Dear design office,

We are a small firm that builds search equipment to order for police and fire dive teams. Each machine goes to one team, about 40 a year. We need a compact, tethered, battery-powered underwater inspection and rescue ROV, so that a team can search bad water before it sends a diver.

It must work at 300 m (IP68), in sea and fresh water. It must hold station in a 0.75 m/s current from any side, with 10 m of tether across the flow, and rise by itself if power fails. One charge must last 2.5 hours at an average of 100 W. The teams' chargers suit 14.8 V lithium packs. A flat battery is changed on deck without opening the electronics.

The operator needs all-round scanning sonar, a camera that looks 40° up and down, and at least 2,500 lumens. A gripper must take objects up to 70 mm across, lift 1 kg (weight in water), and keep its hold if power drops.

Two people carry it, so 16 kg at most. With everything fitted it goes into a crate of 650 x 400 x 400 mm inside. It rides in fast boats, so allow for 5 g shocks, and is stored between -5 and 55 °C.

Our reels carry 7.6 mm tether with an eight-pin wet-mate plug on an M12 x 1 locking sleeve. A shackle beside it takes the pull, up to 450 N.

Parts and bought work should stay under €8,000 a vehicle, with no more than €10,000 for tooling in all. We assemble and test ourselves. Around us are the usual subcontractors for castings, machining, rubber, sheet metal, welding, plastics moulding and printing, plating and circuit boards, and marine component dealers.

Regards,
Purchasing and Operations

**Design reasoning**

## What the water asks for

- **Pressure:** 1,025 x 9.81 x 300 = 3.0 MPa.
- **Current, broadside:** about 0.13 m² at a drag coefficient of 1.2 gives 45 N at 0.75 m/s. Ten metres of tether add 26 N, so 71 N is needed sideways.
- **Energy:** 2.5 h x 100 W = 250 Wh.
- **Tether:** 450 N, pulling aft.

## Layout

| Choice | Taken | Alternative | Why it loses |
|---|---|---|---|
| Thrusters | four level at 45°, two vertical | two fore-and-aft, one sideways, one vertical | one 50 N thruster can't hold 71 N |
| | | eight, four of them vertical | each extra notch in the float costs about 0.6 L of foam, some 0.45 kg of lift |
| Hulls | electronics above, battery below | one long tube | a battery change would open the electronics |
| Motors | flooded, direct drive | dry motors with shaft seals | six rotating seals at 3 MPa to buy and service |
| Frame | HDPE plates | aluminium plates | each litre of aluminium needs 2.2 L of foam to carry it |

Two 10 mm side plates, 312 mm apart inside, carry everything. Screws into the decks' edges meet stainless cross dowels, so no load-bearing thread is cut in HDPE. Foam on top and the battery below keep the vehicle upright.

## Thrust and current

The nozzle's bore is 78 mm and the pod's diameter 41 mm, which leaves 0.00346 m². At 0.38 N m and 3,600 rpm the shaft gives 143 W. The ideal static thrust is (2 x 143 x √(1,025 x 0.00346))^(2/3) = 66 N; I count on 50 N. Four thrusters at 45° then give 4 x 50 x 0.707 = 141 N in either level direction, less what inflow and reverse running take.

At 75% motor efficiency each draws 13 A. Four draw 52 A, inside the 60 A to which the control board scales the throttles. Parallel thrusters have propellers of opposite hand, so their torques cancel.

The shaft runs in two plastic bushes wetted by the sea. The magnets clear the stator by 0.5 mm, so the printed base has its bush and stator seats cut in one holding.

## Keeping 3 MPa out

The electronics tube is 110 mm outside with a 4 mm wall, 3.6 mm at the seal lands: 3.0 x 55 / 3.6 = 46 MPa hoop stress, against about 240 MPa yield. Even as a long tube it buckles only at 2 x 69,000 / (1 - 0.33²) x (4 / 106)³ = 8.3 MPa. Each end has two 3 mm O-rings squeezed by 20%.

The flat rear cap is the weak place. It is 10 mm thick over an 88 mm opening: 1.24 x 3.0 x (44/10)² = 72 MPa. Its sixteen holes leave as little as 46% of the metal between neighbours, so about 155 MPa, against the same 240.

The two hulls' fittings pass plain holes and are drawn up by nuts inside, so their cables aren't twisted.

## Gripper

A gear motor turns an M6 x 1 screw; its nut pulls a rod that shuts two jaws. At about 26% efficiency the screw can't be driven backwards, so the grip holds without power. A hydraulic gripper would need a pump and a lock valve for the same result.

- **Shutting:** the current limit gives 750 N at the rod. At the shut end that is 750 x (17² + 4.5²) / 17 / 2 / 90 = 76 N at each tip. With friction of 0.2, two tips hold 30 N; 1 kg needs 10 N.
- **Opening at 300 m:** the sea pushes the 8 mm rod in with 3.0 x 50 = 150 N. The drive is rated at 290 N.

A polyurethane buffer takes the motor's run-on at both ends, so the screw doesn't jam.

## Sonar, camera and lamps

The sonar stands above the float, where it sees all round. Its head turns in castor oil behind a 2 mm polyethylene window. How much cold oil drags on head and stepper is to be tested; the stepper is rated at 0.01 N m. A rolling diaphragm takes up 4 cm³ either way.

The camera tilts inside a bought dome. Camera and cradle need well under 0.01 N m; the servo is rated at 0.06. Two 1,500 lm lamps sit 135 mm either side of the camera and 155 mm below it, away from its line of sight.

## Power and heat

The pack is 14.8 V x 18 Ah = 266 Wh. At full thrust the speed controllers lose some 3% of 888 W, or 27 W. Through 142 mm of a 94 x 3 mm aluminium tray alone that means a drop of about 60 K, so a 40 mm fan also moves the hull's air over them; how warm they then run is to be measured. The tray's ears are screwed to the water-cooled seal flange.

## Pieces and processes at 40 a year

| Pieces | Material | Process | What it asks of the shape |
|---|---|---|---|
| Side plates, decks | HDPE | routed | flat, rounded inside corners |
| Float | rigid PVC foam, 250 kg/m³, painted | routed from both sides | pockets with cutter radii |
| Nozzles, 240 a year | polycarbonate | moulded | 0.6° draft, a slide for the pad |
| Propellers, bases, noses, small mounts | PA12 | nylon powder printing | few limits |
| Tubes, flanges, caps, lamps, sonar body | 6061-T6, anodised | turned, drilled | round sections |
| Hull cradles, jaws, clevis | 6061-T6, anodised | milled | prismatic |
| Saddles | acetal | routed | tapped blocks |
| Straps, sonar bracket, yoke | 5052-H32, anodised | laser-cut; straps and bracket bent | constant thickness |
| Rods, screw, shafts | stainless 316 | turned; push rod and rotor shafts also ground | plain steps |
| Drive nut, seal cover | phosphor bronze | turned | runs on stainless |
| Sonar cap | LDPE | turned | thin window |
| Control and power boards | FR4 | etched, reflowed | standoff holes |

The tooling limit decides what is moulded. Six identical nozzles share one mould. The propellers would need two, for 120 a year each, so they are printed.

Bought: motors, speed controllers, computer, camera, battery, dome, penetrators, wet-mate connectors, seals and screws.

## Cables, assembly and service

All wet cables enter at the stern. They are potted beforehand and laid into slots, clips and ties.

Saddles, gripper and battery go on the bottom deck first. The side plates follow with the vertical thrusters, then two beams, each a cradle with its decks and level thrusters. The electronics hull, float and sonar close the top.

To change the battery, unscrew and pull two plugs, slacken four strap screws and slide the hull out astern. To reach the electronics, take off sonar and float, cut the ties round the hull, free the straps and the two stern lock screws, and draw the tube forward; the cables stay on the tray.

## Check against the brief

- **300 m, IP68:** to be pressure-tested. The depth sensor reads to 100 bar, perhaps in coarser steps than a 30 bar one, which would end just short of 300 m at sea: that is 31.2 bar, the sea's 30.2 plus 1 of air.
- **Current:** 141 N static against 71 N broadside, but 100 N diagonally, where only two thrusters push, one in reverse. Side and bow then both face the flow: that drag is to be worked out before release, and the thrust tested. Holding 71 N takes about 270 W, so a charge lasts under an hour there.
- **2.5 h at 100 W:** 2.66 h on paper from a new pack. It may lose only 6% before it falls short, so this is to be tested in cold water. Ageing alone will take more: the pack and its hull must grow, or the buyer say at what loss a pack is replaced, which is still open.
- **14.8 V; battery change:** met.
- **Rises by itself:** missed with 1 kg in the jaws, which hold on. Without a load it is to be tested and trimmed in a tank, with an estimated 0.1 kg to spare at sea. What the foam loses of that by compression at 300 m is to be worked out and allowed for in the trim. Fresh water costs about 0.35 kg of lift, and taking off two ballast weights returns 0.38 kg. A question to the buyer, to be settled before release: may the team haul the loaded vehicle up by the tether, or must the float grow by 1 / (1 - 0.25) = 1.3 L, to keep its spare lift under that load in fresh water too, which the vertical thrusters would have to hold down on every dive without a load? Where that foam goes, in trim and clear of the sonar's view, is then to be worked out; the model doesn't have it.
- **Sonar all round:** met, but the head hangs on a wire loop and swings 180° each way instead of turning endlessly.
- **Camera:** met, 45° each way. **Light:** met, 3,000 lm at the modules and about 2,750 lm through the glass.
- **Gripper, 70 mm:** met, 78 mm between the hooks when open; holding smooth round objects that wide is to be tested. **Hold without power:** met.
- **Lift 1 kg:** met in force, with 100 N from the vertical thrusters. Nothing drives pitch, so the load tips the bow down by an estimated 30°; to be tested.
- **16 kg:** met, estimated at 14.0 kg.
- **Crate:** met, about 581 x 340 x 335 mm with jaws open.
- **5 g:** 56 MPa in the hull cradle from the hull alone, against 240; whole vehicle to be tested.
- **-5 to 55 °C:** the sonar's oil needs about 3 of its 4 cm³; bought parts to be tested.
- **Tether plug:** met, eight pins and M12 x 1. **450 N:** 27 MPa in bending and about 14 MPa in torsion in the yoke, against at least 160 MPa yield; the eye, pulled sideways, is to be tested by a proof pull.
- **€8,000 and €10,000:** not costed; quotes for parts, bought work and the mould are needed before release. Flooded motors, bought fittings and a single mould help to keep within both limits.

Other trade-offs: the rear cap has no spare port, and stainless screws in anodised aluminium mean a rinse after every dive.

design.py (build123d, millimetres) builds the pieces and their assembly, and ends with product, the parts list, where each made piece names the folder of its shop programs. Its other words: bodies: what moves as one, the first standing still; joins: how the copies of a body hold; joints: a tree, each at 0 in the pose drawn; stops: copies that meet at the end of a range; loops: pins that close a linkage; couples: gears, screws, belts and cables; cables: drawn only; order: each copy with the way it comes from, and how far; show: about six seconds of the product at work; along: threaded on before the wire is fixed; carries: the load of its use; yearly: how many are made in a year; spec: the ratings, loads, sizes and flows of such a product; drives: what moves each axis; tools: tool points with their payload; balances: it walks, flies, swims or balances. Part 1 of 4:

FILE: design.py
"""Six-thruster search and rescue ROV. The bow points to -y, port is +x."""

import math
from functools import cache

from build123d import *


TAP_DRILL = {2: 1.6, 2.5: 2.05, 3: 2.5, 4: 3.3, 5: 4.2, 6: 5, 8: 6.8, 10: 8.5}
PITCH = {2: 0.4, 2.5: 0.45, 3: 0.5, 4: 0.7, 5: 0.8, 6: 1, 8: 1.25, 10: 1.5}
CLEAR = {2: 2.4, 2.5: 2.9, 3: 3.4, 4: 4.5, 5: 5.5, 8: 9}
FINE = 1  # pitch of the housings' threads
RELIEF = 2  # width of a thread's relief
SIDES = (1, -1)  # port, starboard
CORNERS = ((1, -1), (-1, -1), (1, 1), (-1, 1))  # port bow, starboard bow, port quarter, starboard quarter

# Frame
FRAME_X = 156  # centre line to a side plate's inner face
PLATE_T = 10
FRAME_H = 250
PLATE_OUTLINE = [(-190, 0, 15), (205, 0, 15), (172, 100, 35), (226, 154, 25), (226, FRAME_H, 18), (96, FRAME_H, 45), (44, 203, 45),
                 (-44, 203, 45), (-96, FRAME_H, 45), (-168, FRAME_H, 18), (-211, 194, 25), (-211, 154, 25), (-146, 103, 35)]
PLATE_HANDLES = [[(-176, 207, 7), (-86, 207, 7), (-110, 232, 12), (-158, 232, 12)], [(86, 207, 7), (205, 207, 12), (205, 232, 12), (110, 232, 12)]]
PLATE_WINDOWS = [[(-128, 44, 14), (-14, 44, 20), (-14, 152, 20), (-118, 152, 20)], [(14, 44, 20), (148, 44, 14), (136, 152, 20), (14, 152, 20)]]  # the jets pass here
DECK_T = 12
DECK_TOP = 176
DECK_AFT, DECK_END, DECK_R = 54, 209, 20
DECK_BOLTS_Y = (90, 170)
BOTTOM_Z = 12
BOTTOM_TOP = BOTTOM_Z + DECK_T
BOTTOM_HALF = [(26, -113, 20), (52, -135, 20), (112, -135, 6), (112, -104, 6), (FRAME_X, -104), (FRAME_X, 175), (70, 175, 20), (45, 200, 20)]
BOTTOM_BOLTS_Y = (-80, 62, 150)
BOTTOM_WELL_D = 80  # under each vertical thruster
DOWEL_X, DOWEL_D = FRAME_X - 20, 10  # cross dowels
DOWEL_HOLE, EDGE_HOLE_DEPTH = 9.9, 32  # the dowels are a light press
EYE_AT = (0, 238)  # tether anchor: on the centre line, behind the cables' loops and over the battery's way astern
YOKE_T, YOKE_W, YOKE_X, YOKE_BOLTS_Y = 8, 22, 72, (172, 194)  # carries the eye under the stern decks
CLIP_D, CLIP_W, CLIP_T, CLIP_SCREW, CLIP_PILOT = 5, 10, 1.2, 10.5, 3  # nylon P-clips
CLIPS = [*[(s * 151.5, y, -s) for s in SIDES for y in (-45, 110)], *[(-80, y, -1) for y in (80, 165)]]  # a cable's x and y, and the side of its screw
TIE_W, TIE_T, HULL_TIES_Y, HANDLE_TIE_Y = 4.8, 1.3, (-30, 86), 150
THRUSTER_CABLE, THIN_CABLE, BATTERY_CABLE = 6.3, 4.5, 6
BALLAST = (30, 60, 15)
BALLAST_AT, BALLAST_TURNS = [(14, -92), (-126, 72), (62, -88)], (90, 0, 0)  # for a level trim at sea; the last two come off in fresh water

# Float
FLOAT_X, FLOAT_Y, FLOAT_H = 151, 208, FRAME_H - DECK_TOP
FLOAT_TOP_X, FLOAT_SHOULDER, FLOAT_EDGE_R = 133, 39, 10
FLOAT_BOW_CREASE, FLOAT_STERN_CREASE = 188, 172
RECESS_X, RECESS_Y = 58.5, 155
RECESS_R = 5.5  # inside corners keep the cutter's radius
HORN_R, FLOAT_CORNER_R = 18, 8
NOTCH_D = 104
TUNNEL_D = 115
FLOAT_BOLT, FLOAT_INSERT_D, FLOAT_INSERT_L = (137, 191), 8, 12

# Thrusters: axis z, the nozzle's rim at z = 0, the nose toward +z, the pad toward +x
LIFT_X, LIFT_RIM_Z = 107, 205
LEVEL_AT, LEVEL_ANGLE = (100, 128), 45
NOZZLE_D, NOZZLE_BORE, NOZZLE_L, LIP_Z = 95, 78, 52, -2.5
DRAFT = 0.6
PAD_X, PAD_Z, PAD_PITCH = FRAME_X - LIFT_X, -24, 19
POD_D, NOSE_TIP, TAIL_START, TAIL_TIP = 41, 32, -42.5, -78
BASE_FRONT, BASE_BACK, BASE_WEB = 8, -7, 3
ARM_R, ARM_SCREW_Z, ARM_BLOCK, ARM_HOLE = 42.5, -8, (8.5, 8, 10), 3.2
ARM_ANGLES = (45, 135, 225, 315)
NOSE_SCREW_X, NOSE_SEAT = 14.5, 14
LEAD_Y, LEAD_D, LEAD_Z = 12.5, 7, 12
STATOR_D, STATOR_BORE, STATOR_FRONT, STATOR_L = 28, 11, -10, 14  # nine teeth
TUBE_END = -27
BUSH_D, BUSH_L, BUSH_FLANGE, BUSH_T = 7, 5, 11, 1
ROTOR_D, ROTOR_BORE, MAGNET_T, ROTOR_FRONT = 36, 33, 2, -9  # twelve magnets
HUB_BOSS, HUB_FRONT, HUB_STEP, HUB_BACK = TUBE_END - BUSH_T - 0.1, -30, -33, -36
HUB_SCREW_X = 10
HUB_DRAINS, HUB_DRAIN_D = [(0, s * 12.5) for s in SIDES], 5  # water and sand leave the rotor's bell through hub and propeller
SHAFT_D, SHAFT_FRONT, SHAFT_STEP, SHAFT_HEAD, HEAD_D = 5, 16, HUB_BOSS - 0.4, HUB_BACK + 1.4, 5.9
COLLAR_Z, COLLAR_D, COLLAR_L = BASE_FRONT + BUSH_T + 0.1, 11, 6
PROP_D, PROP_PITCH, PROP_BLADES, PROP_Z, PROP_WALL = 76, 75, 3, -25, 3
BLADE_SECTIONS = ((17, 22, 3.4), (24, 26, 2.8), (31, 28, 2.3), (39, 24, 1.8))  # radius, chord, thickness
PROP_HANDS = (1, -1, 1, 1, -1, -1)  # parallel thrusters have opposite hands, so that their torques cancel

# Hulls: axis z toward the bow, y up
HULL_Z = 184
HULL_D, HULL_BORE, HULL_L = 110, 102, 294
LAND_STEP, LAND_L = 0.8, 24  # the seal lands are bored this much wider than the tube
MOUTH_STEP, MOUTH_L = 1.2, 7  # the mouths are wider again, so that the O-rings pass the lock screws' holes uncut
FLANGE_D, FLANGE_T, FLANGE_BORE, SPIGOT_L = 114, 8, 80, 22
FLANGE_FACE = HULL_L / 2 + FLANGE_T
GROOVE_W, GROOVE_DEPTH, GROOVES_AT = 4, 2.4, (9, 15)  # for 3 mm cord
FACE_GROOVE_D, FACE_GROOVE_W, FACE_GROOVE_DEPTH = 94, 3, 1.5  # for 2 mm cord
LOCK_AT, LOCK_SINK, LOCK_SINK_D = 4.5, 0.2, 7.1  # countersunk ISO 10642 M3, just under the tube's skin
PRY_H, PRY_ANGLES = 2.5, (60, 240)  # slots for a screwdriver's blade between flange and tube
BOLT_CIRCLE, BOLT_ANGLES = 107, range(30, 390, 60)
DOME_D, DOME_T, DOME_FLANGE = 84, 5, 100
DOME_SEAT = DOME_D - 2 * DOME_T - 1  # the flange backs the dome's whole wall
RING_T, RING_BORE = 9, 86
CAP_T = 10
PORTS = [(35.5, 90 + 360 * k / 11) for k in range(11)] + [(16.5, 270 + 72 * k) for k in range(5)]  # M10 penetrators; a slotted tube spanner of 20 fits between them
PORT_L, PORT_HOLE, PORT_THROUGH, NUT_ROOM = 18, 10.2, 16, 88  # the hulls' fittings pass plain holes and take a nut inside
PORT_THREAD = 10  # of the short penetrators, which screw into gripper, sonar and lamps
BATTERY_AT = (50, 73)  # y and z of the lower hull
BATTERY_D, BATTERY_BORE, BATTERY_L = 90, 82, 204
BATTERY_HOLLOW, BATTERY_PORT_X = 60, 14
BATTERY_LEAD_IN, SADDLE_LEAD_IN, BATTERY_PLAY = 5, 3, 1  # chamfers of cap and saddles, and the straps' play: the hull slides in from astern
PACK_D, PACK_L, CUP_L, PAD_T, PAD_ROOM = 74, 146, 25, 4, 2.8
STRAP_T, STRAP_DROP, STRAP_HOLE, STRAP_EAR, CLAMP_GAP = 2, 7, 12, 20, 1
STRAP_W, CRADLE_Y, CRADLE_BOLT_X, CRADLE_T, CRADLE_EAR = 16, 72, 84, 12, 14
BATTERY_CLAMPS_Y = (-15, 75)
SOCKET_D, RETURN_D, SOCKET_L, POWER_PLUG_L = 12, 14, 16, 30  # wet-mate connectors: plus and minus differ in size and gender
POST_D, POST_L, PACK_PLUG, PACK_PINS = 8, 8, (38, 8, 8), (6, 5)  # their solder posts, and the pack's two-pole plug
TIED_CABLES = ((42.3, -49.5), (37.5, -54))  # the vertical and bow thrusters' cables under the cradles, from the hull's axis

# Inside the electronics hull
SPIGOT_END = HULL_L / 2 - SPIGOT_L
TRAY_W, TRAY_T, TRAY_AFT, TRAY_FORE = 94, 3, -118, 112
TRAY_EAR_X, TRAY_EAR_H, EAR_SCREW = 30, 17, (43, 11)  # two ears lead the tray's heat into the seal flange
TRAY_SCREWS = [(s * 42, 106) for s in SIDES]
BULKHEAD_T, LUG = 4, (10, 9, 13)
STANDOFF_L, STANDOFF_D, BOARD_T = 8, 4.2, 1.6
BOARDS = {  # side of the tray, place along it, width, length, pitch of the holes across and along
    "control": (1, -60, 72, 110, 64, 102),
    "computer": (1, 66, 56, 85, 49, 58),
    "power": (-1, -57, 76, 70, 68, 62),
    "tether": (-1, 76, 64, 44, 56, 36),
}
COMPUTER_SHIFT, COMPUTER_HOLE = 10, 2.7  # Raspberry Pi format: its M2.5 holes lie 3.5 from the end that has no jacks
SOCKETS = {  # on the control board
    "sonar": (-21, -48), "port lamp": (-9.5, -48), "starboard lamp": (-0.5, -48), "gripper": (9, -48), "depth": (21, -48), "leak": (30, -36), "supply": (-29.5, 25),
    "port thrusters": (-20, 48), "computer": (-5, 48), "servo": (8.5, 48), "starboard thrusters": (20.5, 48), "attitude": (30, 30), "fan": (30, 16), "current": (30, 3),
}
BATTERY_PADS = {"plus": (18, -12), "minus": (-18, -12)}  # on the power board
ESC_SOCKETS = [(x, 24) for x in (25, 15, 5, -5, -15, -25)]
AUX_SOCKETS = {"control": (31, -9), "tether": (-31, -9)}
ESC = (17, 6, 32)
ESC_AT = [(x, z) for z in (-2, 36) for x in (-24, 0, 24)]
SWITCH_BOX, SWITCH_Z = (50, 12, 20), -106
FAN_Y, FAN_W, FAN_T, FAN_PITCH, FAN_BORE, FAN_HUB = -25, 40, 10, 32, 37.4, 21
COMPASS_Y, LEAK_Y = 42.5, -45  # the compass lies high in the bow, away from the thrusters' currents
TILT_Z = FLANGE_FACE + DOME_T
SERVO_X, SERVO_CASE, SERVO_UP, SERVO_AXIS = 1, (22.8, 12.2, 22.7), 6.8, 6.1
SERVO_HOLES, SERVO_EARS, SERVO_EAR_T, SPLINE_D, SPLINE_TOP = (8.6, -19.2), 32.3, 2.5, 4.8, 13.8
CRADLE_X, CRADLE_FRONT, CRADLE_WALL = (-20.5, 16.5), 13.5, 2.5
CAMERA_W, CAMERA_PITCH, CAMERA_Z = 30, 24, 18.5

# Gripper: axis z toward the jaws, y up, the jaws' pivots at z = 0
GRIPPER_AT, GRIPPER_YAW = (-10, -228, 48), 21
GRIPPER_CLAMPS_Z, GRIPPER_CLAMP_W = (-140, -186), 30
GRIPPER_FOOT_Z, SADDLE_THREAD = 9, 14
BARREL_D, BARREL_FRONT, BARREL_BACK = 32, -38.2, -220
BARREL_MOUTH, BARREL_BORE, MOTOR_BORE = 28, 27, 25.4  # the O-rings pass the screws' holes in the wider mouth
PLUG_STEP, PLUG_GLAND, PLUG_L, GLAND_W, GLAND_DEPTH = 7.5, 11, 19, 2.65, 1.55  # glands for 2 mm cord
BARREL_SCREWS, BARREL_SCREW_DEPTH = (45, 135, 225, 315), 5
NOSE_Z, FLATS_Z, CAP_SHOULDER = -16.5, -26, -38
CAP_INNER = CAP_SHOULDER - PLUG_L
JAW_T, JAW_GAP, CHEEK_T, CHEEK_SCREW = 12, 12.4, 3, (9.5, -20)
PIVOT_X, PIVOT_D, BOSS_R = 17, 7, 7
PIN_Z, PIN_D, PIN_PRESS, STROKE, SHUT = 5.5, 5, 5.08, 13.5, -1
JAW_L, JAW_WIDE, JAW_HOLLOW = 90, 32, 14.5
HOOK_AT, HOOK_L, HOOK_ANGLE = 60, 10, 50  # a steep flank that a towed pipe can't wedge open
CLEVIS_W, CLEVIS_BACK, CLEVIS_BRIDGE = 9, 19.5, 6.5
ROD_D, ROD_BORE, ROD_THREAD_L, STUD_RELIEF = 8, 9, 8, 1.5
ROD_BUSH_D, ROD_BUSH_L, FLUSH_D, FLUSH_Z = 10, 10, 3, -32  # the rod runs in a plastic bush; a cross hole rinses the bore behind it
SEAL_D, SEAL_H, SEAL_DEPTH, COVER_L, COVER_T = 14, 4, 9, 4, 2
BUFFER_D, BUFFER_BORE, BUFFER_T = 26, 18, 4  # between seal cover and front cap, where it cushions both ends of the stroke
COVER_BACK = CAP_INNER - BUFFER_T - COVER_T
NUT_L, NUT_D, NUT_FLANGE, NUT_FLANGE_T, NUT_THREAD_L = 31, 12, 26.4, 5, 8
NUT_Z = COVER_BACK - STROKE - SHUT
GUIDE_Y, GUIDE_D, GUIDE_END, GUIDE_END_L, GUIDE_HOLE_L = 9.5, 5, 3, 7, 8.5
LEAD_SCREW_D, LEAD_SCREW_TIP = 6, -86  # the rod can go 1.5 past shut
BLOCK_Z, BLOCK_BACK, BLOCK_SCREW_X = -112.5, -124.5, 10
WEB_FRONT, WEB_BACK, WEB_BORE, REGISTER_D, REGISTER_L = -116.5, -119.5, 6.6, 15, 1
SINK_D, KEY_HOLE = 6, 3.5
BEARING_D, BEARING_W = 12, 4.5  # stainless thrust bearing SF6-12M, one each side of the web
SCREW_SHOULDER, SCREW_NUT_Z = WEB_BACK - BEARING_W, WEB_FRONT + BEARING_W
MOTOR_Z, MOTOR_D, MOTOR_L, MOTOR_BOSS, MOTOR_SHAFT, MOTOR_SCREW_Y = -140, 24.8, 53, 7, 4, 8.5  # a 25 mm gear motor: two M3, 17 apart
COUPLING_D, COUPLING_END, GRUB_Z, GRUB_ANGLE = 10, -135.5, -130.5, 45
END_CAP_T, END_RECESS, BACK_BORE_L = 2, 20, 22
END_FLOOR = PORT_THREAD - END_CAP_T

# Sonar: axis z, its foot at z = 0
SONAR_AT = (107, -140)
BRACKET_T, BRACKET_W, BRACKET_R, BRACKET_FOOT = 3, 60, 5, 234
BRACKET_BOLT_Z, BRACKET_BOLT_PITCH, COUNTERSINK_D, CLINCH_HOLE = 241, 22, 6.8, 5.4
SONAR_D, SONAR_BODY_H, SONAR_RING_D, SONAR_RING_T, SONAR_CAP_D, SONAR_H, SONAR_EDGE_R = 67, 44, 73, 7, 76, 82, 2.5
SONAR_SEAL, SONAR_THREAD, SONAR_LAND, SONAR_PLUG_L, SONAR_POCKET = 70, 68, 7, 13, 60  # the cap screws on
SONAR_WINDOW, SONAR_ROOF, SONAR_WEB = 2, 3, 4  # a thin wall of soft polyethylene bends the beam's edges by 1.5 degrees only
SONAR_SPIGOT, SONAR_SPIGOT_L, SONAR_SPIGOT_BORE, SONAR_WELL, SONAR_FLOOR = 61, 8, 42, 44, 10  # the ring is pushed into the body without turning
RING_SCREW_R, RING_SCREW_ANGLES = 25, (30, 150, 260)  # unevenly spaced: they fix the sonar's zero bearing
SONAR_PORT_Z, SONAR_PORT_FLAT, SONAR_PORT_TURN, SONAR_FOOT_PITCH = 24, 32, -10, 35
SONAR_FOOT_T, BLEED_Z, BLEED_ANGLE, BLEED_SINK, BLEED_SINK_D = 3, 13, 115, 0.3, 9.6
DIAPHRAGM_D, DIAPHRAGM_FREE, DIAPHRAGM_T, DIAPHRAGM_FOLD, BEAD_W, BEAD_H, SQUEEZE = 44, 37, 1, 6, 1.8, 2.5, 0.8
DRAIN_W, DRAIN_DEPTH = 38, 5  # a channel in the float lets the sea to the diaphragm
SONAR_MID = SONAR_BODY_H + SONAR_RING_T / 2
STEPPER_W, STEPPER_L, STEPPER_PITCH, STEPPER_PILOT, STEPPER_SHAFT = 20, 28, 16, 15, 4  # NEMA 8
STEPPER_TIP, STEPPER_FLAT = 15, 1.5  # its shaft's length, and the flat's distance from the axis
SONAR_WIRE_Y, HOLDER_Z, TRANSDUCER, TRANSDUCER_Z = 18.5, 52, (40, 10, 11), 66

# Lamps: axis z toward the bow, the bezel's face at z = 0
LAMP_AT = (135, -184, 29)
LAMP_D, LAMP_L, BEZEL_D, BEZEL_L, BEZEL_LIP, LAMP_THREAD = 34, 58, 37, 10, 2, 32
WINDOW_D, WINDOW_T, LAMP_BORE, LAMP_LEDGE = 25, 7, 20, -30
LAMP_ROOM, LAMP_FLOOR = 16, PORT_THREAD - LAMP_L  # room for the leads' slack behind the LED module
LAMP_CLAMP_Z, LAMP_CLAMP_W, LAMP_BOLT_UP, LAMP_EAR = -38, 14, 25, 8

LOW = (Align.CENTER, Align.CENTER, Align.MIN)
HIGH = (Align.CENTER, Align.CENTER, Align.MAX)


def at(point, z=(0, 0, 1), x=None):
    """A place: its origin, and the ways of its z and x."""
    return Location(Plane(origin=point, x_dir=x, z_dir=z))


def polar(r, angle):
    return r * math.cos(math.radians(angle)), r * math.sin(math.radians(angle))


def square(across, along=None):
    return [(i * across / 2, j * (along or across) / 2) for i, j in CORNERS]


def mirrored(half):
    """A whole outline from its +x half."""
    return [*half, *[(-c[0], *c[1:]) for c in reversed(half)]]


def outline(corners, plane=Plane.XY):
    """A sketch through corners (x, y) or (x, y, radius)."""
    with BuildSketch(plane) as sketch:
        with BuildLine():
            Polyline(*[c[:2] for c in corners], close=True)
        make_face()
        for x, y, radius in (c for c in corners if len(c) == 3):
            fillet(sketch.vertices().sort_by_distance((x, y, 0))[0], radius)
    return sketch.sketch


def profile(*corners):
    """A half section to revolve about Z, through corners (diameter, z) or (diameter, z, chamfer)."""
    spots, points = [Vector(c[0] / 2, c[1]) for c in corners], []
    for k, corner in enumerate(corners):
        near = (spots[k - 1], spots[(k + 1) % len(spots)])
        points += [spots[k] + (p - spots[k]).normalized() * corner[2] for p in near] if len(corner) == 3 else [spots[k]]
    return outline([(p.X, p.Y) for p in points], Plane.XZ)


def bore(d, depth):
    """A hole down from the present locations."""
    Cylinder(d / 2, depth, align=HIGH, mode=Mode.SUBTRACT)


def core_depth(d, depth):
    """A blind thread is drilled three pitches deeper."""
    return depth + 3 * PITCH[d]


def tapped(d, depth):
    bore(d, depth)
    bore(TAP_DRILL[d], core_depth(d, depth))


def radial(d, z, angles=(0, 180)):
    """Places on a cylinder about Z, with their z outward."""
    return [Rot(0, 0, angle) * at((d / 2, 0, z), (1, 0, 0)) for angle in angles]


def lock_holes(places):
    with Locations(*places):
        CounterSinkHole(CLEAR[3] / 2, LOCK_SINK_D / 2, 5, 90)


def hull_spigot(land):
    """Corners of a hull's plug from its shoulder at z = 0 down: the lock screws' step, two O-ring grooves and a lead-in."""
    d, root, step = land - 0.1, land - 2 * GROOVE_DEPTH, 0.5 - MOUTH_L
    grooves = [c for z in GROOVES_AT for c in ((d, -z), (root, -z), (root, -z - GROOVE_W), (d, -z - GROOVE_W))]
    return [(d + MOUTH_STEP, 0), (d + MOUTH_STEP, step), (d, step), *grooves, (d, -SPIGOT_L, 1)]


def gland(z, way, seal):
    """Corners of an O-ring's groove about z, on a plug for that bore."""
    d, root, half = seal - 0.1, seal - 2 * GLAND_DEPTH, way * GLAND_W / 2
    return [(d, z - half), (root, z - half), (root, z + half), (d, z + half)]


# ---- Frame

LEVEL_PAD = [(LEVEL_AT[0] + x, LEVEL_AT[1] + y) for x, y in (polar(PAD_PITCH / math.sqrt(2), LEVEL_ANGLE + a) for a in ARM_ANGLES)]
LIFT_PAD = [(y, LIFT_RIM_Z + PAD_Z + z) for y, z in square(PAD_PITCH)]
FRAME_BOLTS = [(s * y, DECK_TOP - DECK_T / 2) for s in (-1, 1) for y in DECK_BOLTS_Y] + [(y, BOTTOM_Z + DECK_T / 2) for y in BOTTOM_BOLTS_Y]
BRACKET_BOLTS = [(SONAR_AT[1] + s * BRACKET_BOLT_PITCH / 2, BRACKET_BOLT_Z) for s in SIDES]
LAMP_BOLT = (LAMP_AT[1] - LAMP_CLAMP_Z, LAMP_AT[2] + LAMP_BOLT_UP)
PLATE_HOLES = {CLEAR[3]: LIFT_PAD, CLEAR[4]: BRACKET_BOLTS, CLEAR[5]: [*FRAME_BOLTS, LAMP_BOLT]}
CABLE_DROP, DROP_W = (LIFT_X, 68), 12  # a vertical thruster's cable is laid into this slot of the deck
YOKE_BOLTS = [(s * YOKE_X, y) for s in SIDES for y in YOKE_BOLTS_Y]
DECK_HOLES = {CLEAR[3]: LEVEL_PAD, CLEAR[5]: [(HULL_D / 2 + STRAP_HOLE, CRADLE_Y), (CRADLE_BOLT_X, CRADLE_Y), FLOAT_BOLT, *YOKE_BOLTS[:2]],
              DOWEL_HOLE: [(DOWEL_X, y) for y in DECK_BOLTS_Y]}
GRIPPER = at(GRIPPER_AT, (*polar(1, GRIPPER_YAW - 90), 0), (*polar(1, GRIPPER_YAW), 0))
GRIPPER_BOLTS = [tuple((GRIPPER * Pos(s * (BARREL_D / 2 + STRAP_HOLE), 0, z + s * GRIPPER_FOOT_Z)).position)[:2] for z in GRIPPER_CLAMPS_Z for s in SIDES]
BATTERY_BOLTS = [(s * (BATTERY_D / 2 + STRAP_HOLE), y) for y in BATTERY_CLAMPS_Y for s in SIDES]
CLIP_SCREWS = [(x + side * CLIP_SCREW, y) for x, y, side in CLIPS]
BOTTOM_HOLES = {CLIP_PILOT: CLIP_SCREWS, CLEAR[5]: [*GRIPPER_BOLTS, *BATTERY_BOLTS, *BALLAST_AT],
                DOWEL_HOLE: [(s * DOWEL_X, y) for s in SIDES for y in BOTTOM_BOLTS_Y]}
WELL_X = LIFT_X - 2


def make_side_plate():
    with BuildPart() as plate:
        extrude(outline(PLATE_OUTLINE), PLATE_T, dir=(0, 0, 1))
        for window in PLATE_HANDLES + PLATE_WINDOWS:
            extrude(outline(window), PLATE_T, dir=(0, 0, 1), mode=Mode.SUBTRACT)
        for d, places in PLATE_HOLES.items():
            with Locations(*places):
                Hole(d / 2)
    return plate.part


def make_upper_deck():
    with BuildPart() as deck:
        extrude(outline([(RECESS_X, DECK_AFT, 5), (FRAME_X, DECK_AFT), (FRAME_X, DECK_END), (RECESS_X, DECK_END, DECK_R)]), DECK_T / 2, both=True)
        with BuildSketch():
            with Locations((CABLE_DROP[0], DECK_AFT)):
                SlotCenterToCenter(2 * (CABLE_DROP[1] - DECK_AFT), DROP_W, rotation=90)
        extrude(amount=DECK_T, both=True, mode=Mode.SUBTRACT)
        for d, places in DECK_HOLES.items():
            with Locations(*places):
                Hole(d / 2)
        with Locations(*[at((FRAME_X, y, 0), (1, 0, 0)) for y in DECK_BOLTS_Y]):
            bore(CLEAR[5], EDGE_HOLE_DEPTH)
    return deck.part


def make_bottom_deck():
    with BuildPart() as deck:
        extrude(outline(mirrored(BOTTOM_HALF)), DECK_T / 2, both=True)
        with Locations(*[(s * WELL_X, 0) for s in SIDES]):
            Hole(BOTTOM_WELL_D / 2)
        for d, places in BOTTOM_HOLES.items():
            with Locations(*places):
                Hole(d / 2)
        with Locations(*[at((s * FRAME_X, y, 0), (s, 0, 0)) for s in SIDES for y in BOTTOM_BOLTS_Y]):
            bore(CLEAR[5], EDGE_HOLE_DEPTH)
    return deck.part


def make_tether_yoke():
    inner, outer, start = YOKE_X - YOKE_W / 2, YOKE_X + YOKE_W / 2, YOKE_BOLTS_Y[0] - 9
    with BuildPart() as yoke:
        extrude(outline(mirrored([(inner, EYE_AT[1] - YOKE_W / 2, 6), (inner, start, 5), (outer, start, 5), (outer, EYE_AT[1] + YOKE_W / 2, 28)])), YOKE_T, dir=(0, 0, 1))
        with Locations(*YOKE_BOLTS):
            Hole(5 / 2)
        with Locations(EYE_AT):
            Hole(CLEAR[8] / 2)
    return yoke.part


FLOAT_PLAN = mirrored([(RECESS_X, -RECESS_Y, RECESS_R), (RECESS_X, -FLOAT_Y, HORN_R), (FLOAT_X, -FLOAT_Y, FLOAT_CORNER_R),
                       (FLOAT_X, FLOAT_Y, FLOAT_CORNER_R), (RECESS_X, FLOAT_Y, HORN_R), (RECESS_X, RECESS_Y, RECESS_R)])
FLOAT_POCKETS = [  # in the underside: x, y, width, length, corner radius, depth
    *[(i * 70, j * CRADLE_Y, 46, 26, 6, 8) for i, j in CORNERS],  # strap ears
    *[(i * LEVEL_AT[0], j * LEVEL_AT[1], 38, 38, 14, 3) for i, j in CORNERS],  # thrusters' screw heads
    *[(s * LIFT_X, -58, 12, 40, 5.5, 47) for s in SIDES],  # vertical thrusters' cables
    *[(s * 57, 0, 30, 60, 6, 32) for s in SIDES],  # between notch and tunnel
    *[(s * YOKE_X, sum(YOKE_BOLTS_Y) / 2, 12, 34, 5.5, 4) for s in SIDES],  # yoke's screw heads
]
DRAIN = (SONAR_AT[0] + DRAIN_W / 2, SONAR_AT[1], 2 * DRAIN_W, DRAIN_W, 12)  # x, y, width, length, corner radius


def make_float():
    rise = HULL_Z - DECK_TOP
    with BuildPart() as block:
        extrude(outline(FLOAT_PLAN), FLOAT_H, dir=(0, 0, 1))
        flank = 2 * FLOAT_X - FLOAT_TOP_X, 2 * FLOAT_SHOULDER - FLOAT_H
        extrude(outline(mirrored([(flank[0], -1), flank, (FLOAT_TOP_X, FLOAT_H, FLOAT_EDGE_R)]), Plane.XZ), FLOAT_Y + 1, both=True, mode=Mode.INTERSECT)
        for end, crease in ((-1, FLOAT_BOW_CREASE), (1, FLOAT_STERN_CREASE)):
            slope = [(end * crease, FLOAT_H), (end * FLOAT_Y, FLOAT_SHOULDER), (end * FLOAT_Y, FLOAT_H)]
            extrude(outline(slope, Plane.YZ), FLOAT_X, both=True, mode=Mode.SUBTRACT)
        with Locations(*[(s * LIFT_X, 0, FLOAT_H) for s in SIDES]):
            bore(NOTCH_D, FLOAT_H)
        with BuildSketch(Plane.XZ):  # the hull's tunnel
            with Locations((0, rise)):
                Circle(TUNNEL_D / 2)
                Rectangle(TUNNEL_D, rise, align=(Align.CENTER, Align.MAX))
        extrude(amount=FLOAT_Y, both=True, mode=Mode.SUBTRACT)
        for x, y, width, length, radius, depth in FLOAT_POCKETS:
            with BuildSketch():
                with Locations((x, y)):
                    RectangleRounded(width, length, radius)
            extrude(amount=depth, mode=Mode.SUBTRACT)
        with BuildSketch(Plane.XY.offset(FLOAT_H)):
            with Locations(DRAIN[:2]):
                RectangleRounded(*DRAIN[2:])
        extrude(amount=-DRAIN_DEPTH, mode=Mode.SUBTRACT)
        with Locations(*[at((i * FLOAT_BOLT[0], j * FLOAT_BOLT[1], 0), (0, 0, -1)) for i, j in CORNERS]):
            bore(FLOAT_INSERT_D + 0.2, FLOAT_INSERT_L + 2)
    return block.part


def strap(d, width, play=0):
    """A bent strap whose crown lies on a tube of diameter d along z."""
    r, t, ear, end, centre = (d + play) / 2, STRAP_T, -STRAP_DROP, d / 2 + STRAP_EAR, -play / 2
    with BuildPart() as band:
        with BuildSketch():
            with Locations((0, centre)):
                Circle(r + t)
                Rectangle(2 * d, d, align=(Align.CENTER, Align.MAX), mode=Mode.SUBTRACT)
                Circle(r, mode=Mode.SUBTRACT)
            for s in SIDES:
                add(outline([(s * r, centre), (s * r, ear, 2 * t), (s * end, ear), (s * end, ear + t), (s * (r + t), ear + t, t), (s * (r + t), centre)]))
        extrude(amount=width / 2, both=True)
        with Locations(*[at((s * (d / 2 + STRAP_HOLE), ear + t, 0), (0, 1, 0)) for s in SIDES]):
            bore(CLEAR[5], t)
    return band.part


SADDLE_TOP = -STRAP_DROP - CLAMP_GAP


def saddle(d, height):
    """Outline of the block under such a strap; height is that of the tube's axis over the deck."""
    with BuildSketch() as sketch:
        add(outline(mirrored([(d / 2 + STRAP_EAR, -height), (d / 2 + STRAP_EAR, SADDLE_TOP, 2)])))
        Circle(d / 2, mode=Mode.SUBTRACT)
    return sketch.sketch


def make_hull_strap():
    return strap(HULL_D, STRAP_W)


def make_battery_strap():
    return strap(BATTERY_D, STRAP_W, BATTERY_PLAY)


def make_gripper_strap():
    return strap(BARREL_D, GRIPPER_CLAMP_W)


BATTERY_RISE, GRIPPER_RISE = BATTERY_AT[1] - BOTTOM_TOP, GRIPPER_AT[2] - BOTTOM_TOP
BATTERY_SADDLE_HOLES = [((s * (BATTERY_D / 2 + STRAP_HOLE), y, 0), (0, out, 0)) for s in SIDES for y, out in ((SADDLE_TOP, 1), (-BATTERY_RISE, -1))]
GRIPPER_SADDLE_HOLES = [(s * (BARREL_D / 2 + STRAP_HOLE), SADDLE_TOP, z) for s in SIDES for z in (0, s * GRIPPER_FOOT_Z)]


def make_battery_saddle():
    with BuildPart() as block:
        extrude(saddle(BATTERY_D, BATTERY_RISE), STRAP_W / 2, both=True)
        with Locations((0, 0, -STRAP_W / 2)):
            Cone(BATTERY_D / 2 + SADDLE_LEAD_IN, BATTERY_D / 2, SADDLE_LEAD_IN, align=LOW, mode=Mode.SUBTRACT)
        with Locations(*[at(*hole) for hole in BATTERY_SADDLE_HOLES]):
            tapped(5, SADDLE_THREAD)
    return block.part


def make_gripper_saddle():
    with BuildPart() as block:
        extrude(saddle(BARREL_D, GRIPPER_RISE), GRIPPER_CLAMP_W / 2, both=True)
        with Locations(*[at(p, (0, 1, 0)) for p in GRIPPER_SADDLE_HOLES]):
            bore(5, GRIPPER_RISE)
    return block.part


CRADLE_TOP = DECK_TOP - DECK_T - HULL_Z
CRADLE_HOLES_X = [s * x for x in (HULL_D / 2 + STRAP_HOLE, CRADLE_BOLT_X) for s in SIDES]


def make_hull_cradle():
    end, under, keel = CRADLE_BOLT_X + 8, CRADLE_TOP - CRADLE_EAR, -HULL_D / 2 - 7
    with BuildPart() as cradle:
        extrude(outline(mirrored([(24, keel, 40), (53.5, under, 8), (end, under, 3), (end, CRADLE_TOP)])), CRADLE_T / 2, both=True)
        Hole(HULL_D / 2)
        with Locations(*[at((x, CRADLE_TOP, 0), (0, 1, 0)) for x in CRADLE_HOLES_X]):
            bore(5, CRADLE_EAR)
    return cradle.part


def make_ballast():
    with BuildPart() as weight:
        Box(*BALLAST, align=LOW)
        Hole(5 / 2)
    return weight.part


# ---- Thrusters


def cone_section(z, tip, wall):
    """Half section of a hollow ogive that stands on z."""
    r, way = POD_D / 2, math.copysign(1, tip - z)
    with BuildSketch(Plane.XZ) as sketch:
        with BuildLine():
            Spline((r, z), (0.74 * r, z + 0.62 * (tip - z)), (0, tip), tangents=((-0.02, way), (-1, 0.45 * way)))
            Line((0, tip), (0, tip - way * 1.2 * wall))
            Spline((0, tip - way * 1.2 * wall), (0.74 * r - 0.9 * wall, z + 0.62 * (tip - z) - 0.5 * way * wall), (r - wall, z), tangents=((1, -0.45 * way), (0.02, -way)))
            Line((r - wall, z), (r, z))
        make_face()
    return sketch.sketch


ARM_SEAT = ARM_R + 4
ARM_SCREWS = [Rot(0, 0, angle) * at((ARM_SEAT, 0, ARM_SCREW_Z), (1, 0, 0)) for angle in ARM_ANGLES]
PAD_HOLES = [(PAD_X, y, PAD_Z + z) for y, z in square(PAD_PITCH)]


def arm_pockets():
    """The seats of the base's four arms in the nozzle's mouth."""
    with BuildPart() as pockets:
        with BuildSketch(Plane.XY.offset(ARM_SCREW_Z - ARM_BLOCK[2] / 2)):
            with PolarLocations(ARM_R - ARM_BLOCK[0] / 2, len(ARM_ANGLES), start_angle=ARM_ANGLES[0]):
                Rectangle(ARM_BLOCK[0], ARM_BLOCK[1] + 0.4)
        extrude(amount=16, taper=-DRAFT)
    return pockets.part


def nozzle_moulding():
    out, throat = NOZZLE_D / 2, NOZZLE_BORE / 2
    with BuildPart() as nozzle:
        with BuildSketch(Plane.XZ):
            with BuildLine():
                ThreePointArc((out, LIP_Z), (out - 1.3, -0.3), (out - 3.8, -0.6))
                ThreePointArc((out - 3.8, -0.6), (throat + 1.7, -6.5), (throat + 0.4, -15))
                Polyline((throat + 0.4, -15), (throat, TAIL_START), (throat + 1, -NOZZLE_L), (throat + 3, -NOZZLE_L), (throat + 3.4, TAIL_START), (throat + 3.9, -15))
                ThreePointArc((throat + 3.9, -15), (throat + 5.1, -8.4), (out - 0.02, LIP_Z - 1.2))
                Line((out - 0.02, LIP_Z - 1.2), (out, LIP_Z))
            make_face()
        revolve(axis=Axis.Z)
        with BuildSketch(Plane.YZ.offset(PAD_X)):  # mounting pad: four M3 on a square of 19
            with Locations((0, PAD_Z)):
                Rectangle(PAD_PITCH + 2, PAD_PITCH + 2)
                Rectangle(PAD_PITCH - 2, PAD_PITCH - 2, mode=Mode.SUBTRACT)
            with Locations(*[p[1:] for p in PAD_HOLES]):
                Circle(4)
        pad = extrude(amount=throat - PAD_X, taper=-DRAFT, mode=Mode.PRIVATE)
        with BuildSketch(Plane.XY.offset(LIP_Z - 0.5)):  # bosses of the arms' screws
            with PolarLocations(ARM_SEAT - 2.95, len(ARM_ANGLES), start_angle=ARM_ANGLES[0]):
                Rectangle(6, ARM_BLOCK[1] + 4.5)
        bosses = extrude(amount=-12.5, taper=DRAFT, mode=Mode.PRIVATE)
        with BuildPart(mode=Mode.PRIVATE) as room:
            revolve(profile((0, 0), (NOZZLE_D - 3, 0), (NOZZLE_D - 5, LIP_Z - 1), (NOZZLE_BORE + 4, -12), (NOZZLE_BORE + 3, -NOZZLE_L), (0, -NOZZLE_L)), Axis.Z)
        add([pad - room.part, bosses - room.part])
        with Locations(*[at(p, (1, 0, 0)) for p in PAD_HOLES]):
            bore(4, 6.5)
        revolve(cone_section(TAIL_START, TAIL_TIP, 2.4), Axis.Z)
        with Locations((0, 0, TAIL_TIP)):  # the tail cone's drain
            Cylinder(1.25, 10, mode=Mode.SUBTRACT)
        for angle in (0, 90, 180, 270):  # the tail cone's struts
            with BuildSketch(Plane.YZ.rotated((0, 0, angle)).offset(POD_D / 2 - 1.8)):
                Polygon((-1.4, TAIL_START), (-0.7, TAIL_START - 8), (0.7, TAIL_START - 8), (1.4, TAIL_START), align=None)
            extrude(amount=throat + 3.6 - POD_D / 2)
        add(arm_pockets(), mode=Mode.SUBTRACT)
    return nozzle.part


def make_nozzle():
    with BuildPart() as nozzle:
        add(nozzle_moulding())
        with Locations(*ARM_SCREWS):
            bore(ARM_HOLE, 5.5)
    return nozzle.part


def make_thruster_base():
    web = BASE_FRONT - BASE_WEB
    with BuildPart() as base:
        revolve(profile((BUSH_D, BASE_FRONT, 0.3), (POD_D, BASE_FRONT), (POD_D, BASE_BACK), (POD_D - 5, BASE_BACK), (POD_D - 5, web), (STATOR_BORE + 2, web),
                        (STATOR_BORE + 2, STATOR_FRONT), (STATOR_BORE - 0.1, STATOR_FRONT), (STATOR_BORE - 0.1, TUBE_END, 0.4), (BUSH_D, TUBE_END, 0.3)), Axis.Z)
        for angle in ARM_ANGLES:
            stations = [(POD_D / 2 - 1.5, 0.5, 2.2, 7), (ARM_R - ARM_BLOCK[0] + 1, ARM_SCREW_Z, 1.8, 4.6)]
            for radius, z, thick, chord in stations:
                with BuildSketch(Plane.YZ.rotated((0, 0, angle)).offset(radius)):
                    with Locations((0, z)):
                        Ellipse(thick, chord)
            loft()
            with Locations(Rot(0, 0, angle) * Pos(ARM_R, 0, ARM_SCREW_Z)):
                Box(*ARM_BLOCK, align=(Align.MAX, Align.CENTER, Align.CENTER))
                with Locations(Rot(0, 90, 0)):
                    bore(2.3, 7.5)
        with Locations(*[(s * NOSE_SCREW_X, 0, BASE_FRONT) for s in SIDES]):
            Cylinder(3.8, 10, align=HIGH)
            bore(2.3, 8.5)
        with Locations(*[(0, s * LEAD_Y, BASE_FRONT) for s in SIDES]):
            bore(LEAD_D + 0.3, BASE_WEB)
        with Locations((0, LEAD_Y, BASE_FRONT)):  # the stator's cable is laid in through this slot
            Box(LEAD_D + 0.3, POD_D / 2, BASE_FRONT - BASE_BACK, align=(Align.CENTER, Align.MIN, Align.MAX), mode=Mode.SUBTRACT)
    return base.part


def make_nose_cone():
    with BuildPart() as nose:
        revolve(cone_section(BASE_FRONT, NOSE_TIP, 1.8), Axis.Z)
        with Locations(*[(s * NOSE_SCREW_X, 0, BASE_FRONT) for s in SIDES]):
            Cylinder(4.6, NOSE_SEAT - BASE_FRONT + 1, align=LOW)
        with Locations(*[(s * NOSE_SCREW_X, 0, NOSE_TIP) for s in SIDES]):
            bore(6.2, NOSE_TIP - NOSE_SEAT)
            bore(ARM_HOLE, NOSE_TIP)
        with BuildSketch(Plane.XZ):  # the cable leaves by either notch
            with Locations((0, BASE_FRONT)):
                SlotCenterToCenter(2 * (LEAD_Z - BASE_FRONT), LEAD_D + 0.6, rotation=90)
        extrude(amount=POD_D, both=True, mode=Mode.SUBTRACT)
    return nose.part


def make_left_propeller():
    """Three blades of even pitch on a hub that covers the rotor."""
    with BuildPart() as blade:
        for radius, chord, thick in BLADE_SECTIONS:
            slope = math.degrees(math.atan(PROP_PITCH / (2 * math.pi * radius)))
            with BuildSketch(Plane.YZ.offset(radius)):
                with Locations((0, PROP_Z)):
                    Ellipse(chord / 2, thick / 2, rotation=-slope)
        loft()
        Cylinder(PROP_D / 2, NOZZLE_L, align=HIGH, mode=Mode.INTERSECT)
    with BuildPart() as prop:
        with Locations((0, 0, HUB_BACK - PROP_WALL)):
            Cylinder(POD_D / 2, ROTOR_FRONT + 1 - HUB_BACK + PROP_WALL, align=LOW)
        with PolarLocations(0, PROP_BLADES, start_angle=60):
            add(blade.part)
        bore(ROTOR_D + 0.4, -HUB_BACK)
        with Locations(*[(s * HUB_SCREW_X, 0) for s in SIDES]):
            Hole(CLEAR[3] / 2)
        with Locations(*HUB_DRAINS):
            Hole(HUB_DRAIN_D / 2)
    return prop.part


def make_right_propeller():
    with BuildPart() as prop:
        add(mirror(make_left_propeller(), Plane.XZ, mode=Mode.PRIVATE))
    return prop.part


def make_rotor_hub():
    seat = ROTOR_BORE - 0.04
    with BuildPart() as hub:
        revolve(profile((SHAFT_D, HUB_BOSS, 0.3), (10, HUB_BOSS), (10, HUB_FRONT), (seat, HUB_FRONT, 0.4), (seat, HUB_STEP), (ROTOR_D, HUB_STEP),
                        (ROTOR_D, HUB_BACK, 0.4), (HEAD_D + 0.3, HUB_BACK), (HEAD_D + 0.3, SHAFT_HEAD), (SHAFT_D, SHAFT_HEAD, 0.2)), Axis.Z)
        with Locations(*[(s * HUB_SCREW_X, 0) for s in SIDES]):
            Hole(3 / 2)
        with Locations(*HUB_DRAINS):
            Hole(HUB_DRAIN_D / 2)
    return hub.part


SHAFT_RUN, SHAFT_PRESS = SHAFT_D - 0.04, SHAFT_D + 0.03


def make_rotor_shaft():
    """Its head takes the pull of reverse thrust."""
    with BuildPart() as shaft:
        revolve(profile((0, SHAFT_FRONT), (SHAFT_RUN, SHAFT_FRONT, 0.4), (SHAFT_RUN, SHAFT_STEP), (SHAFT_PRESS, SHAFT_STEP), (SHAFT_PRESS, SHAFT_HEAD),
                        (HEAD_D, SHAFT_HEAD), (HEAD_D, HUB_BACK + 0.2), (0, HUB_BACK + 0.2)), Axis.Z)
    return shaft.part


def make_stator():
    with BuildPart() as stator:
        with BuildSketch(Plane.XY.offset(STATOR_FRONT)):
            Circle(STATOR_D / 2)
            with PolarLocations(STATOR_D / 2, 9, start_angle=30):
                Rectangle(3, 1.6, mode=Mode.SUBTRACT)
        extrude(amount=-STATOR_L)
        with Locations((0, 0, STATOR_FRONT - STATOR_L / 2)):
            with PolarLocations(9.6, 9, start_angle=10):  # the potted windings
                Box(5.4, 4.6, STATOR_L + 5)
        with Locations((0, LEAD_Y - 1.7, STATOR_FRONT)):  # the leads, potted up to the cable's jacket
            Cylinder(2.5, 6, align=LOW)
        with Locations((0, LEAD_Y, STATOR_FRONT + 5)):
            Cylinder(LEAD_D / 2, LEAD_Z + 3 - STATOR_FRONT - 5, align=LOW)
        Hole(STATOR_BORE / 2)
    return stator.part


def make_magnet_ring():
    with BuildPart() as ring:
        revolve(profile((ROTOR_BORE, ROTOR_FRONT), (ROTOR_D, ROTOR_FRONT), (ROTOR_D, HUB_STEP), (ROTOR_BORE, HUB_STEP)), Axis.Z)
        with BuildSketch(Plane.XY.offset(STATOR_FRONT)):
            Circle(ROTOR_BORE / 2)
            Circle(ROTOR_BORE / 2 - MAGNET_T, mode=Mode.SUBTRACT)
            with PolarLocations(ROTOR_BORE / 2 - 1, 12):
                Rectangle(4, 1.5, mode=Mode.SUBTRACT)
        extrude(amount=-STATOR_L)
    return ring.part


def make_bush():
    with BuildPart() as bush:
        revolve(profile((SHAFT_D + 0.03, BUSH_T, 0.3), (BUSH_FLANGE, BUSH_T), (BUSH_FLANGE, 0), (BUSH_D, 0), (BUSH_D, BUSH_T - BUSH_L, 0.4), (SHAFT_D + 0.03, BUSH_T - BUSH_L)), Axis.Z)
    return bush.part


def make_collar():
    with BuildPart() as collar:
        revolve(profile((SHAFT_D, 0), (COLLAR_D, 0, 0.3), (COLLAR_D, COLLAR_L, 0.3), (SHAFT_D, COLLAR_L)), Axis.Z)
        with Locations(at((COLLAR_D / 2, 0, COLLAR_L / 2), (1, 0, 0))):
            bore(3, COLLAR_D / 2)
    return collar.part


# ---- Hulls


def tube_locks(d, length):
    return [place for end in SIDES for place in radial(d, end * (length / 2 - LOCK_AT))]


def tube(d, inside, length):
    land, end = inside + LAND_STEP, length / 2
    half = [(d, end, 0.4), (land + MOUTH_STEP, end, 0.4), (land + MOUTH_STEP, end - MOUTH_L), (land, end - MOUTH_L - 1.6), (land, end - LAND_L), (inside, end - LAND_L - 1)]
    with BuildPart() as hull:
        revolve(profile(*half, *[(c[0], -c[1], *c[2:]) for c in reversed(half)]), Axis.Z)
        lock_holes(tube_locks(d, length))
    return hull.part


def make_electronics_tube():
    return tube(HULL_D, HULL_BORE, HULL_L)


def make_battery_tube():
    return tube(BATTERY_D, BATTERY_BORE, BATTERY_L)


LOCK_DEPTH, TRAY_THREAD = 7, 8


def lock_places(land):
    return radial(land + MOUTH_STEP - 0.1, -LOCK_AT)


def pry_floor(land):
    return (land + MOUTH_STEP + 1) / 2


def pry_slots(land):
    with PolarLocations(pry_floor(land), len(PRY_ANGLES), start_angle=PRY_ANGLES[0]):
        Box(10, land, PRY_H, align=(Align.MIN, Align.CENTER, Align.MIN), mode=Mode.SUBTRACT)


def hull_flange(opening):
    land = HULL_BORE + LAND_STEP
    with BuildPart() as flange:
        revolve(profile((FLANGE_BORE, 0), (opening, 0), (opening, FLANGE_T, 0.5), (FLANGE_D, FLANGE_T, 0.5), (FLANGE_D, 0, 0.5), *hull_spigot(land), (FLANGE_BORE, -SPIGOT_L, 0.5)), Axis.Z)
        with BuildSketch(Plane.XY.offset(FLANGE_T)):
            Circle((FACE_GROOVE_D + FACE_GROOVE_W) / 2)
            Circle((FACE_GROOVE_D - FACE_GROOVE_W) / 2, mode=Mode.SUBTRACT)
        extrude(amount=-FACE_GROOVE_DEPTH, mode=Mode.SUBTRACT)
        with Locations(*[(*polar(BOLT_CIRCLE / 2, a), FLANGE_T) for a in BOLT_ANGLES]):
            bore(3, FLANGE_T)
        with Locations(*lock_places(land)):
            tapped(3, LOCK_DEPTH)
        pry_slots(land)
    return flange.part


def make_dome_flange():
    return hull_flange(DOME_SEAT)


TRAY_PLACES = [at((s * EAR_SCREW[0], EAR_SCREW[1], -SPIGOT_L), (0, 0, -1)) for s in SIDES]


def make_seal_flange():
    with BuildPart() as flange:
        add(hull_flange(NUT_ROOM))
        with Locations(*TRAY_PLACES):
            tapped(3, TRAY_THREAD)
    return flange.part


def make_dome():
    r, inner = DOME_D / 2, DOME_D / 2 - DOME_T
    with BuildPart() as dome:
        with BuildSketch(Plane.XZ):
            with BuildLine():
                Polyline((inner, DOME_T), (inner, 0), (DOME_FLANGE / 2, 0), (DOME_FLANGE / 2, DOME_T), (r, DOME_T))
                CenterArc((0, DOME_T), r, 0, 90)
                Line((0, DOME_T + r), (0, DOME_T + inner))
                CenterArc((0, DOME_T), inner, 0, 90)
            make_face()
        revolve(axis=Axis.Z)
    return dome.part


def make_dome_ring():
    with BuildPart() as ring:
        revolve(profile((DOME_FLANGE + 0.6, 0, 0.4), (FLANGE_D, 0, 0.5), (FLANGE_D, RING_T, 0.6), (RING_BORE, RING_T, 1.5), (RING_BORE, DOME_T, 0.6), (DOME_FLANGE + 0.6, DOME_T)), Axis.Z)
        with Locations(*[polar(BOLT_CIRCLE / 2, a) for a in BOLT_ANGLES]):
            Hole(CLEAR[3] / 2)
    return ring.part


def make_rear_cap():
    with BuildPart() as cap:
        revolve(profile((0, 0), (FLANGE_D, 0, 0.5), (FLANGE_D, CAP_T, 0.6), (0, CAP_T)), Axis.Z)
        with Locations(*[polar(BOLT_CIRCLE / 2, a) for a in BOLT_ANGLES]):
            Hole(CLEAR[3] / 2)
        with Locations(*[polar(*port) for port in PORTS]):
            Hole(PORT_HOLE / 2)
    return cap.part

def make_battery_cap():
    land = BATTERY_BORE + LAND_STEP
    with BuildPart() as cap:
        revolve(profile((0, CAP_T), (BATTERY_D, CAP_T, BATTERY_LEAD_IN), (BATTERY_D, 0, 0.4), *hull_spigot(land), (BATTERY_HOLLOW, -SPIGOT_L, 0.5), (BATTERY_HOLLOW, 0), (0, 0)), Axis.Z)
        with Locations(*[(s * BATTERY_PORT_X, 0) for s in SIDES]):
            Hole(PORT_HOLE / 2)
        with Locations(*lock_places(land)):
            tapped(3, LOCK_DEPTH)
        pry_slots(land)
    return cap.part


CUP_FLOOR = (BATTERY_L - PACK_L - PAD_ROOM) / 2 - SPIGOT_L


def make_battery_cup():
    with BuildPart() as cup:
        revolve(profile((BATTERY_HOLLOW, 0), (BATTERY_BORE - 0.5, 0, 0.8), (BATTERY_BORE - 0.5, CUP_L, 0.5), (PACK_D + 0.4, CUP_L, 0.8), (PACK_D + 0.4, CUP_FLOOR), (BATTERY_HOLLOW, CUP_FLOOR)), Axis.Z)
    return cup.part


def make_battery_pad():
    """Drawn at its free thickness: it takes up the pack's length."""
    with BuildPart() as pad:
        Cylinder(BATTERY_BORE / 2 - 1.5, PAD_T, align=LOW)
        Hole(BATTERY_HOLLOW / 2)
    return pad.part


def make_battery():
    with BuildPart() as pack:
        Cylinder(PACK_D / 2, PACK_L)
        fillet(pack.edges().filter_by(GeomType.CIRCLE), 2)
        for s, d in zip(SIDES, PACK_PINS):
            with Locations(at((s * BATTERY_PORT_X, 0, -PACK_L / 2), (0, 0, -1))):
                bore(d, PACK_PLUG[2] + 1)
    return pack.part


def make_pack_plug():
    """Its pins differ, so it goes in one way only."""
    with BuildPart() as body:
        Box(*PACK_PLUG, align=HIGH)
        for s, d in zip(SIDES, PACK_PINS):
            with Locations((s * BATTERY_PORT_X, 0)):
                Cylinder(d / 2, PACK_PLUG[2], align=LOW)
    return body.part


def fitting(*top, length=PORT_THROUGH, post=0):
    """An M10 bulkhead fitting with a hexagon on z = 0 and its O-ring under it; top: corners of what stands above."""
    with BuildPart() as body:
        with BuildSketch():
            RegularPolygon(7, 6, major_radius=False)
        extrude(amount=6)
        revolve(profile((0, -length), (10, -length, 0.8), (10, 6), *top), Axis.Z)
        if post:
            Cylinder(POST_D / 2, length + post, align=HIGH)
    return body.part


def make_penetrator(length=PORT_THROUGH):
    return fitting((13, 6), (13, PORT_L - 3), (9, PORT_L), (0, PORT_L), length=length)


def make_vent_plug():
    """Its knob stands clear of the penetrators."""
    return fitting((9, 7), (9, PORT_L + 2), (14, PORT_L + 2), (14, PORT_L + 14, 1), (0, PORT_L + 14))


def make_relief_valve():
    return fitting((13, 6), (13, 16, 1), (0, 16))


def make_socket(post=0):
    return fitting((SOCKET_D, 6), (SOCKET_D, SOCKET_L, 0.5), (8, SOCKET_L), (8, 9), (0, 9), post=post)


def make_return_pin():
    return fitting((RETURN_D - 1, 6), (RETURN_D, 7), (RETURN_D, SOCKET_L, 0.5), (6, SOCKET_L), (6, SOCKET_L + 7, 1), (0, SOCKET_L + 7), post=POST_L)


def power_plug(d, *contact):
    """Its sleeve screws onto a thread of d; contact: corners of its pin or its socket."""
    with BuildPart() as body:
        revolve(profile((d, 7), (d + 4, 7, 0.5), (d + 4, 23), (9, POWER_PLUG_L), (0, POWER_PLUG_L), *contact, (d, SOCKET_L)), Axis.Z)
    return body.part


def make_power_plug():
    return power_plug(SOCKET_D, (0, 9.5), (8, 9.5, 1), (8, SOCKET_L))


def make_return_plug():
    return power_plug(RETURN_D, (0, SOCKET_L + 7.5), (6, SOCKET_L + 7.5), (6, SOCKET_L))


def make_tether_cap():
    """It covers the socket while the tether is off, on the thread that takes the tether plug's locking sleeve."""
    with BuildPart() as cap:
        revolve(profile((SOCKET_D, 7), (SOCKET_D + 4, 7, 0.5), (SOCKET_D + 4, SOCKET_L + 2, 1), (0, SOCKET_L + 2), (0, SOCKET_L), (SOCKET_D, SOCKET_L)), Axis.Z)
    return cap.part


def make_depth_sensor():
    return fitting((12, 6), (12, 12, 1), (4, 12), (4, 10), (0, 10))


def make_main_switch():
    """Its knob stands clear of the penetrators."""
    return fitting((11, 6), (11, PORT_L + 2), (15, PORT_L + 2), (15, PORT_L + 16, 1), (0, PORT_L + 16))


# ---- Electronics


def hole_pattern(name):
    """A board's holes, from its middle."""
    return [(x, y + COMPUTER_SHIFT * (name == "computer")) for x, y in square(*BOARDS[name][4:])]


def board_holes(name):
    """Places on the tray, across and along."""
    return [(x, BOARDS[name][1] + y) for x, y in hole_pattern(name)]


EAR_HOLES = [at((s * EAR_SCREW[0], -SPIGOT_END, -EAR_SCREW[1]), (0, -1, 0)) for s in SIDES]


def tray_plan():
    with BuildSketch() as plan:
        add(outline(mirrored([(TRAY_W / 2, TRAY_AFT), (TRAY_W / 2, TRAY_FORE, 3)])))
        with Locations(*[(s * TRAY_W / 2, 21) for s in SIDES]):  # cable ways
            RectangleRounded(22, 30, 4, mode=Mode.SUBTRACT)
    return plan.sketch


def make_tray():
    half, heel = TRAY_T / 2, -SPIGOT_END
    ear = [(TRAY_AFT + 5, half), (heel, half, 2 * TRAY_T), (heel, -TRAY_EAR_H), (heel + TRAY_T, -TRAY_EAR_H), (heel + TRAY_T, -half, TRAY_T), (TRAY_AFT + 5, -half)]
    with BuildPart() as tray:
        extrude(tray_plan(), half, both=True)
        for s in SIDES:
            extrude(outline(ear, Plane.YZ.offset(s * TRAY_EAR_X)), TRAY_W / 2 - TRAY_EAR_X, dir=(s, 0, 0))
        with Locations(*TRAY_SCREWS):
            Hole(CLEAR[3] / 2)
        with Locations(*[p for name in BOARDS for p in board_holes(name)]):
            Hole(STANDOFF_D / 2)
        with Locations(*EAR_HOLES):
            bore(CLEAR[3], TRAY_T)
    return tray.part


MOUNT_Z = TRAY_FORE + 1
ARM_X = CRADLE_X[0] - 0.6
FAN_SCREWS = [(x, FAN_Y + y) for x, y in square(FAN_PITCH)]


def make_camera_mount():
    with BuildPart() as mount:
        with Locations((0, 0, MOUNT_Z)):
            Cylinder(HULL_BORE / 2 - 0.3, BULKHEAD_T, align=LOW)
        chamfer(mount.edges().group_by(Axis.Z)[-1], 1)
        with Locations((0, 26)):  # the way of the cables, and of the fan's air on its return
            Box(44, 20, 3 * MOUNT_Z, mode=Mode.SUBTRACT)
        with Locations(*[(x, y, MOUNT_Z) for x, y in FAN_SCREWS]):
            Cylinder(3.3, 2 * BULKHEAD_T, align=LOW)
            Hole(2.3 / 2)
        with Locations((0, FAN_Y)):
            Hole(FAN_BORE / 2)
        for x, z in TRAY_SCREWS:  # lugs under the tray
            with Locations((x, -TRAY_T / 2, MOUNT_Z + 1)):
                Box(*LUG, align=(Align.CENTER, Align.MAX, Align.MAX))
            with Locations(at((x, -TRAY_T / 2, z), (0, 1, 0))):
                bore(2.3, LUG[1])
        for face, thick, radius in ((SERVO_X, 4, 12), (ARM_X, 3.2, 6)):  # the servo's plate and the pivot's arm
            with BuildSketch(Plane.YZ.offset(face)):
                Polygon((-14, MOUNT_Z + 1), (14, MOUNT_Z + 1), (radius, TILT_Z), (-radius, TILT_Z), align=None)
                with Locations((0, TILT_Z)):
                    Circle(radius)
            extrude(amount=-thick)
        with Locations((SERVO_X, 0, TILT_Z + SERVO_AXIS - SERVO_CASE[0] / 2)):
            Box(10, SERVO_CASE[1] + 0.5, SERVO_CASE[0] + 0.5, mode=Mode.SUBTRACT)
        with Locations(*[at((SERVO_X, 0, TILT_Z + z), (1, 0, 0)) for z in SERVO_HOLES]):
            bore(1.7, 4)
        with Locations(at((ARM_X, 0, TILT_Z), (1, 0, 0))):
            bore(3.3, 4)
    return mount.part


def make_fan_frame():
    """The air leaves by z = 0, past the motor's three struts."""
    with BuildPart() as frame:
        with BuildSketch():
            RectangleRounded(FAN_W, FAN_W, 3.4)
            Circle(FAN_BORE / 2, mode=Mode.SUBTRACT)
            with Locations(*square(FAN_PITCH)):
                Circle(3.5 / 2, mode=Mode.SUBTRACT)
        extrude(amount=FAN_T)
        Cylinder(FAN_HUB / 2, 2, align=LOW)
        with PolarLocations((FAN_HUB + FAN_BORE) / 4, 3, start_angle=-90):
            Box((FAN_BORE - FAN_HUB) / 2 + 2, 3.8, 2, align=LOW)
    return frame.part
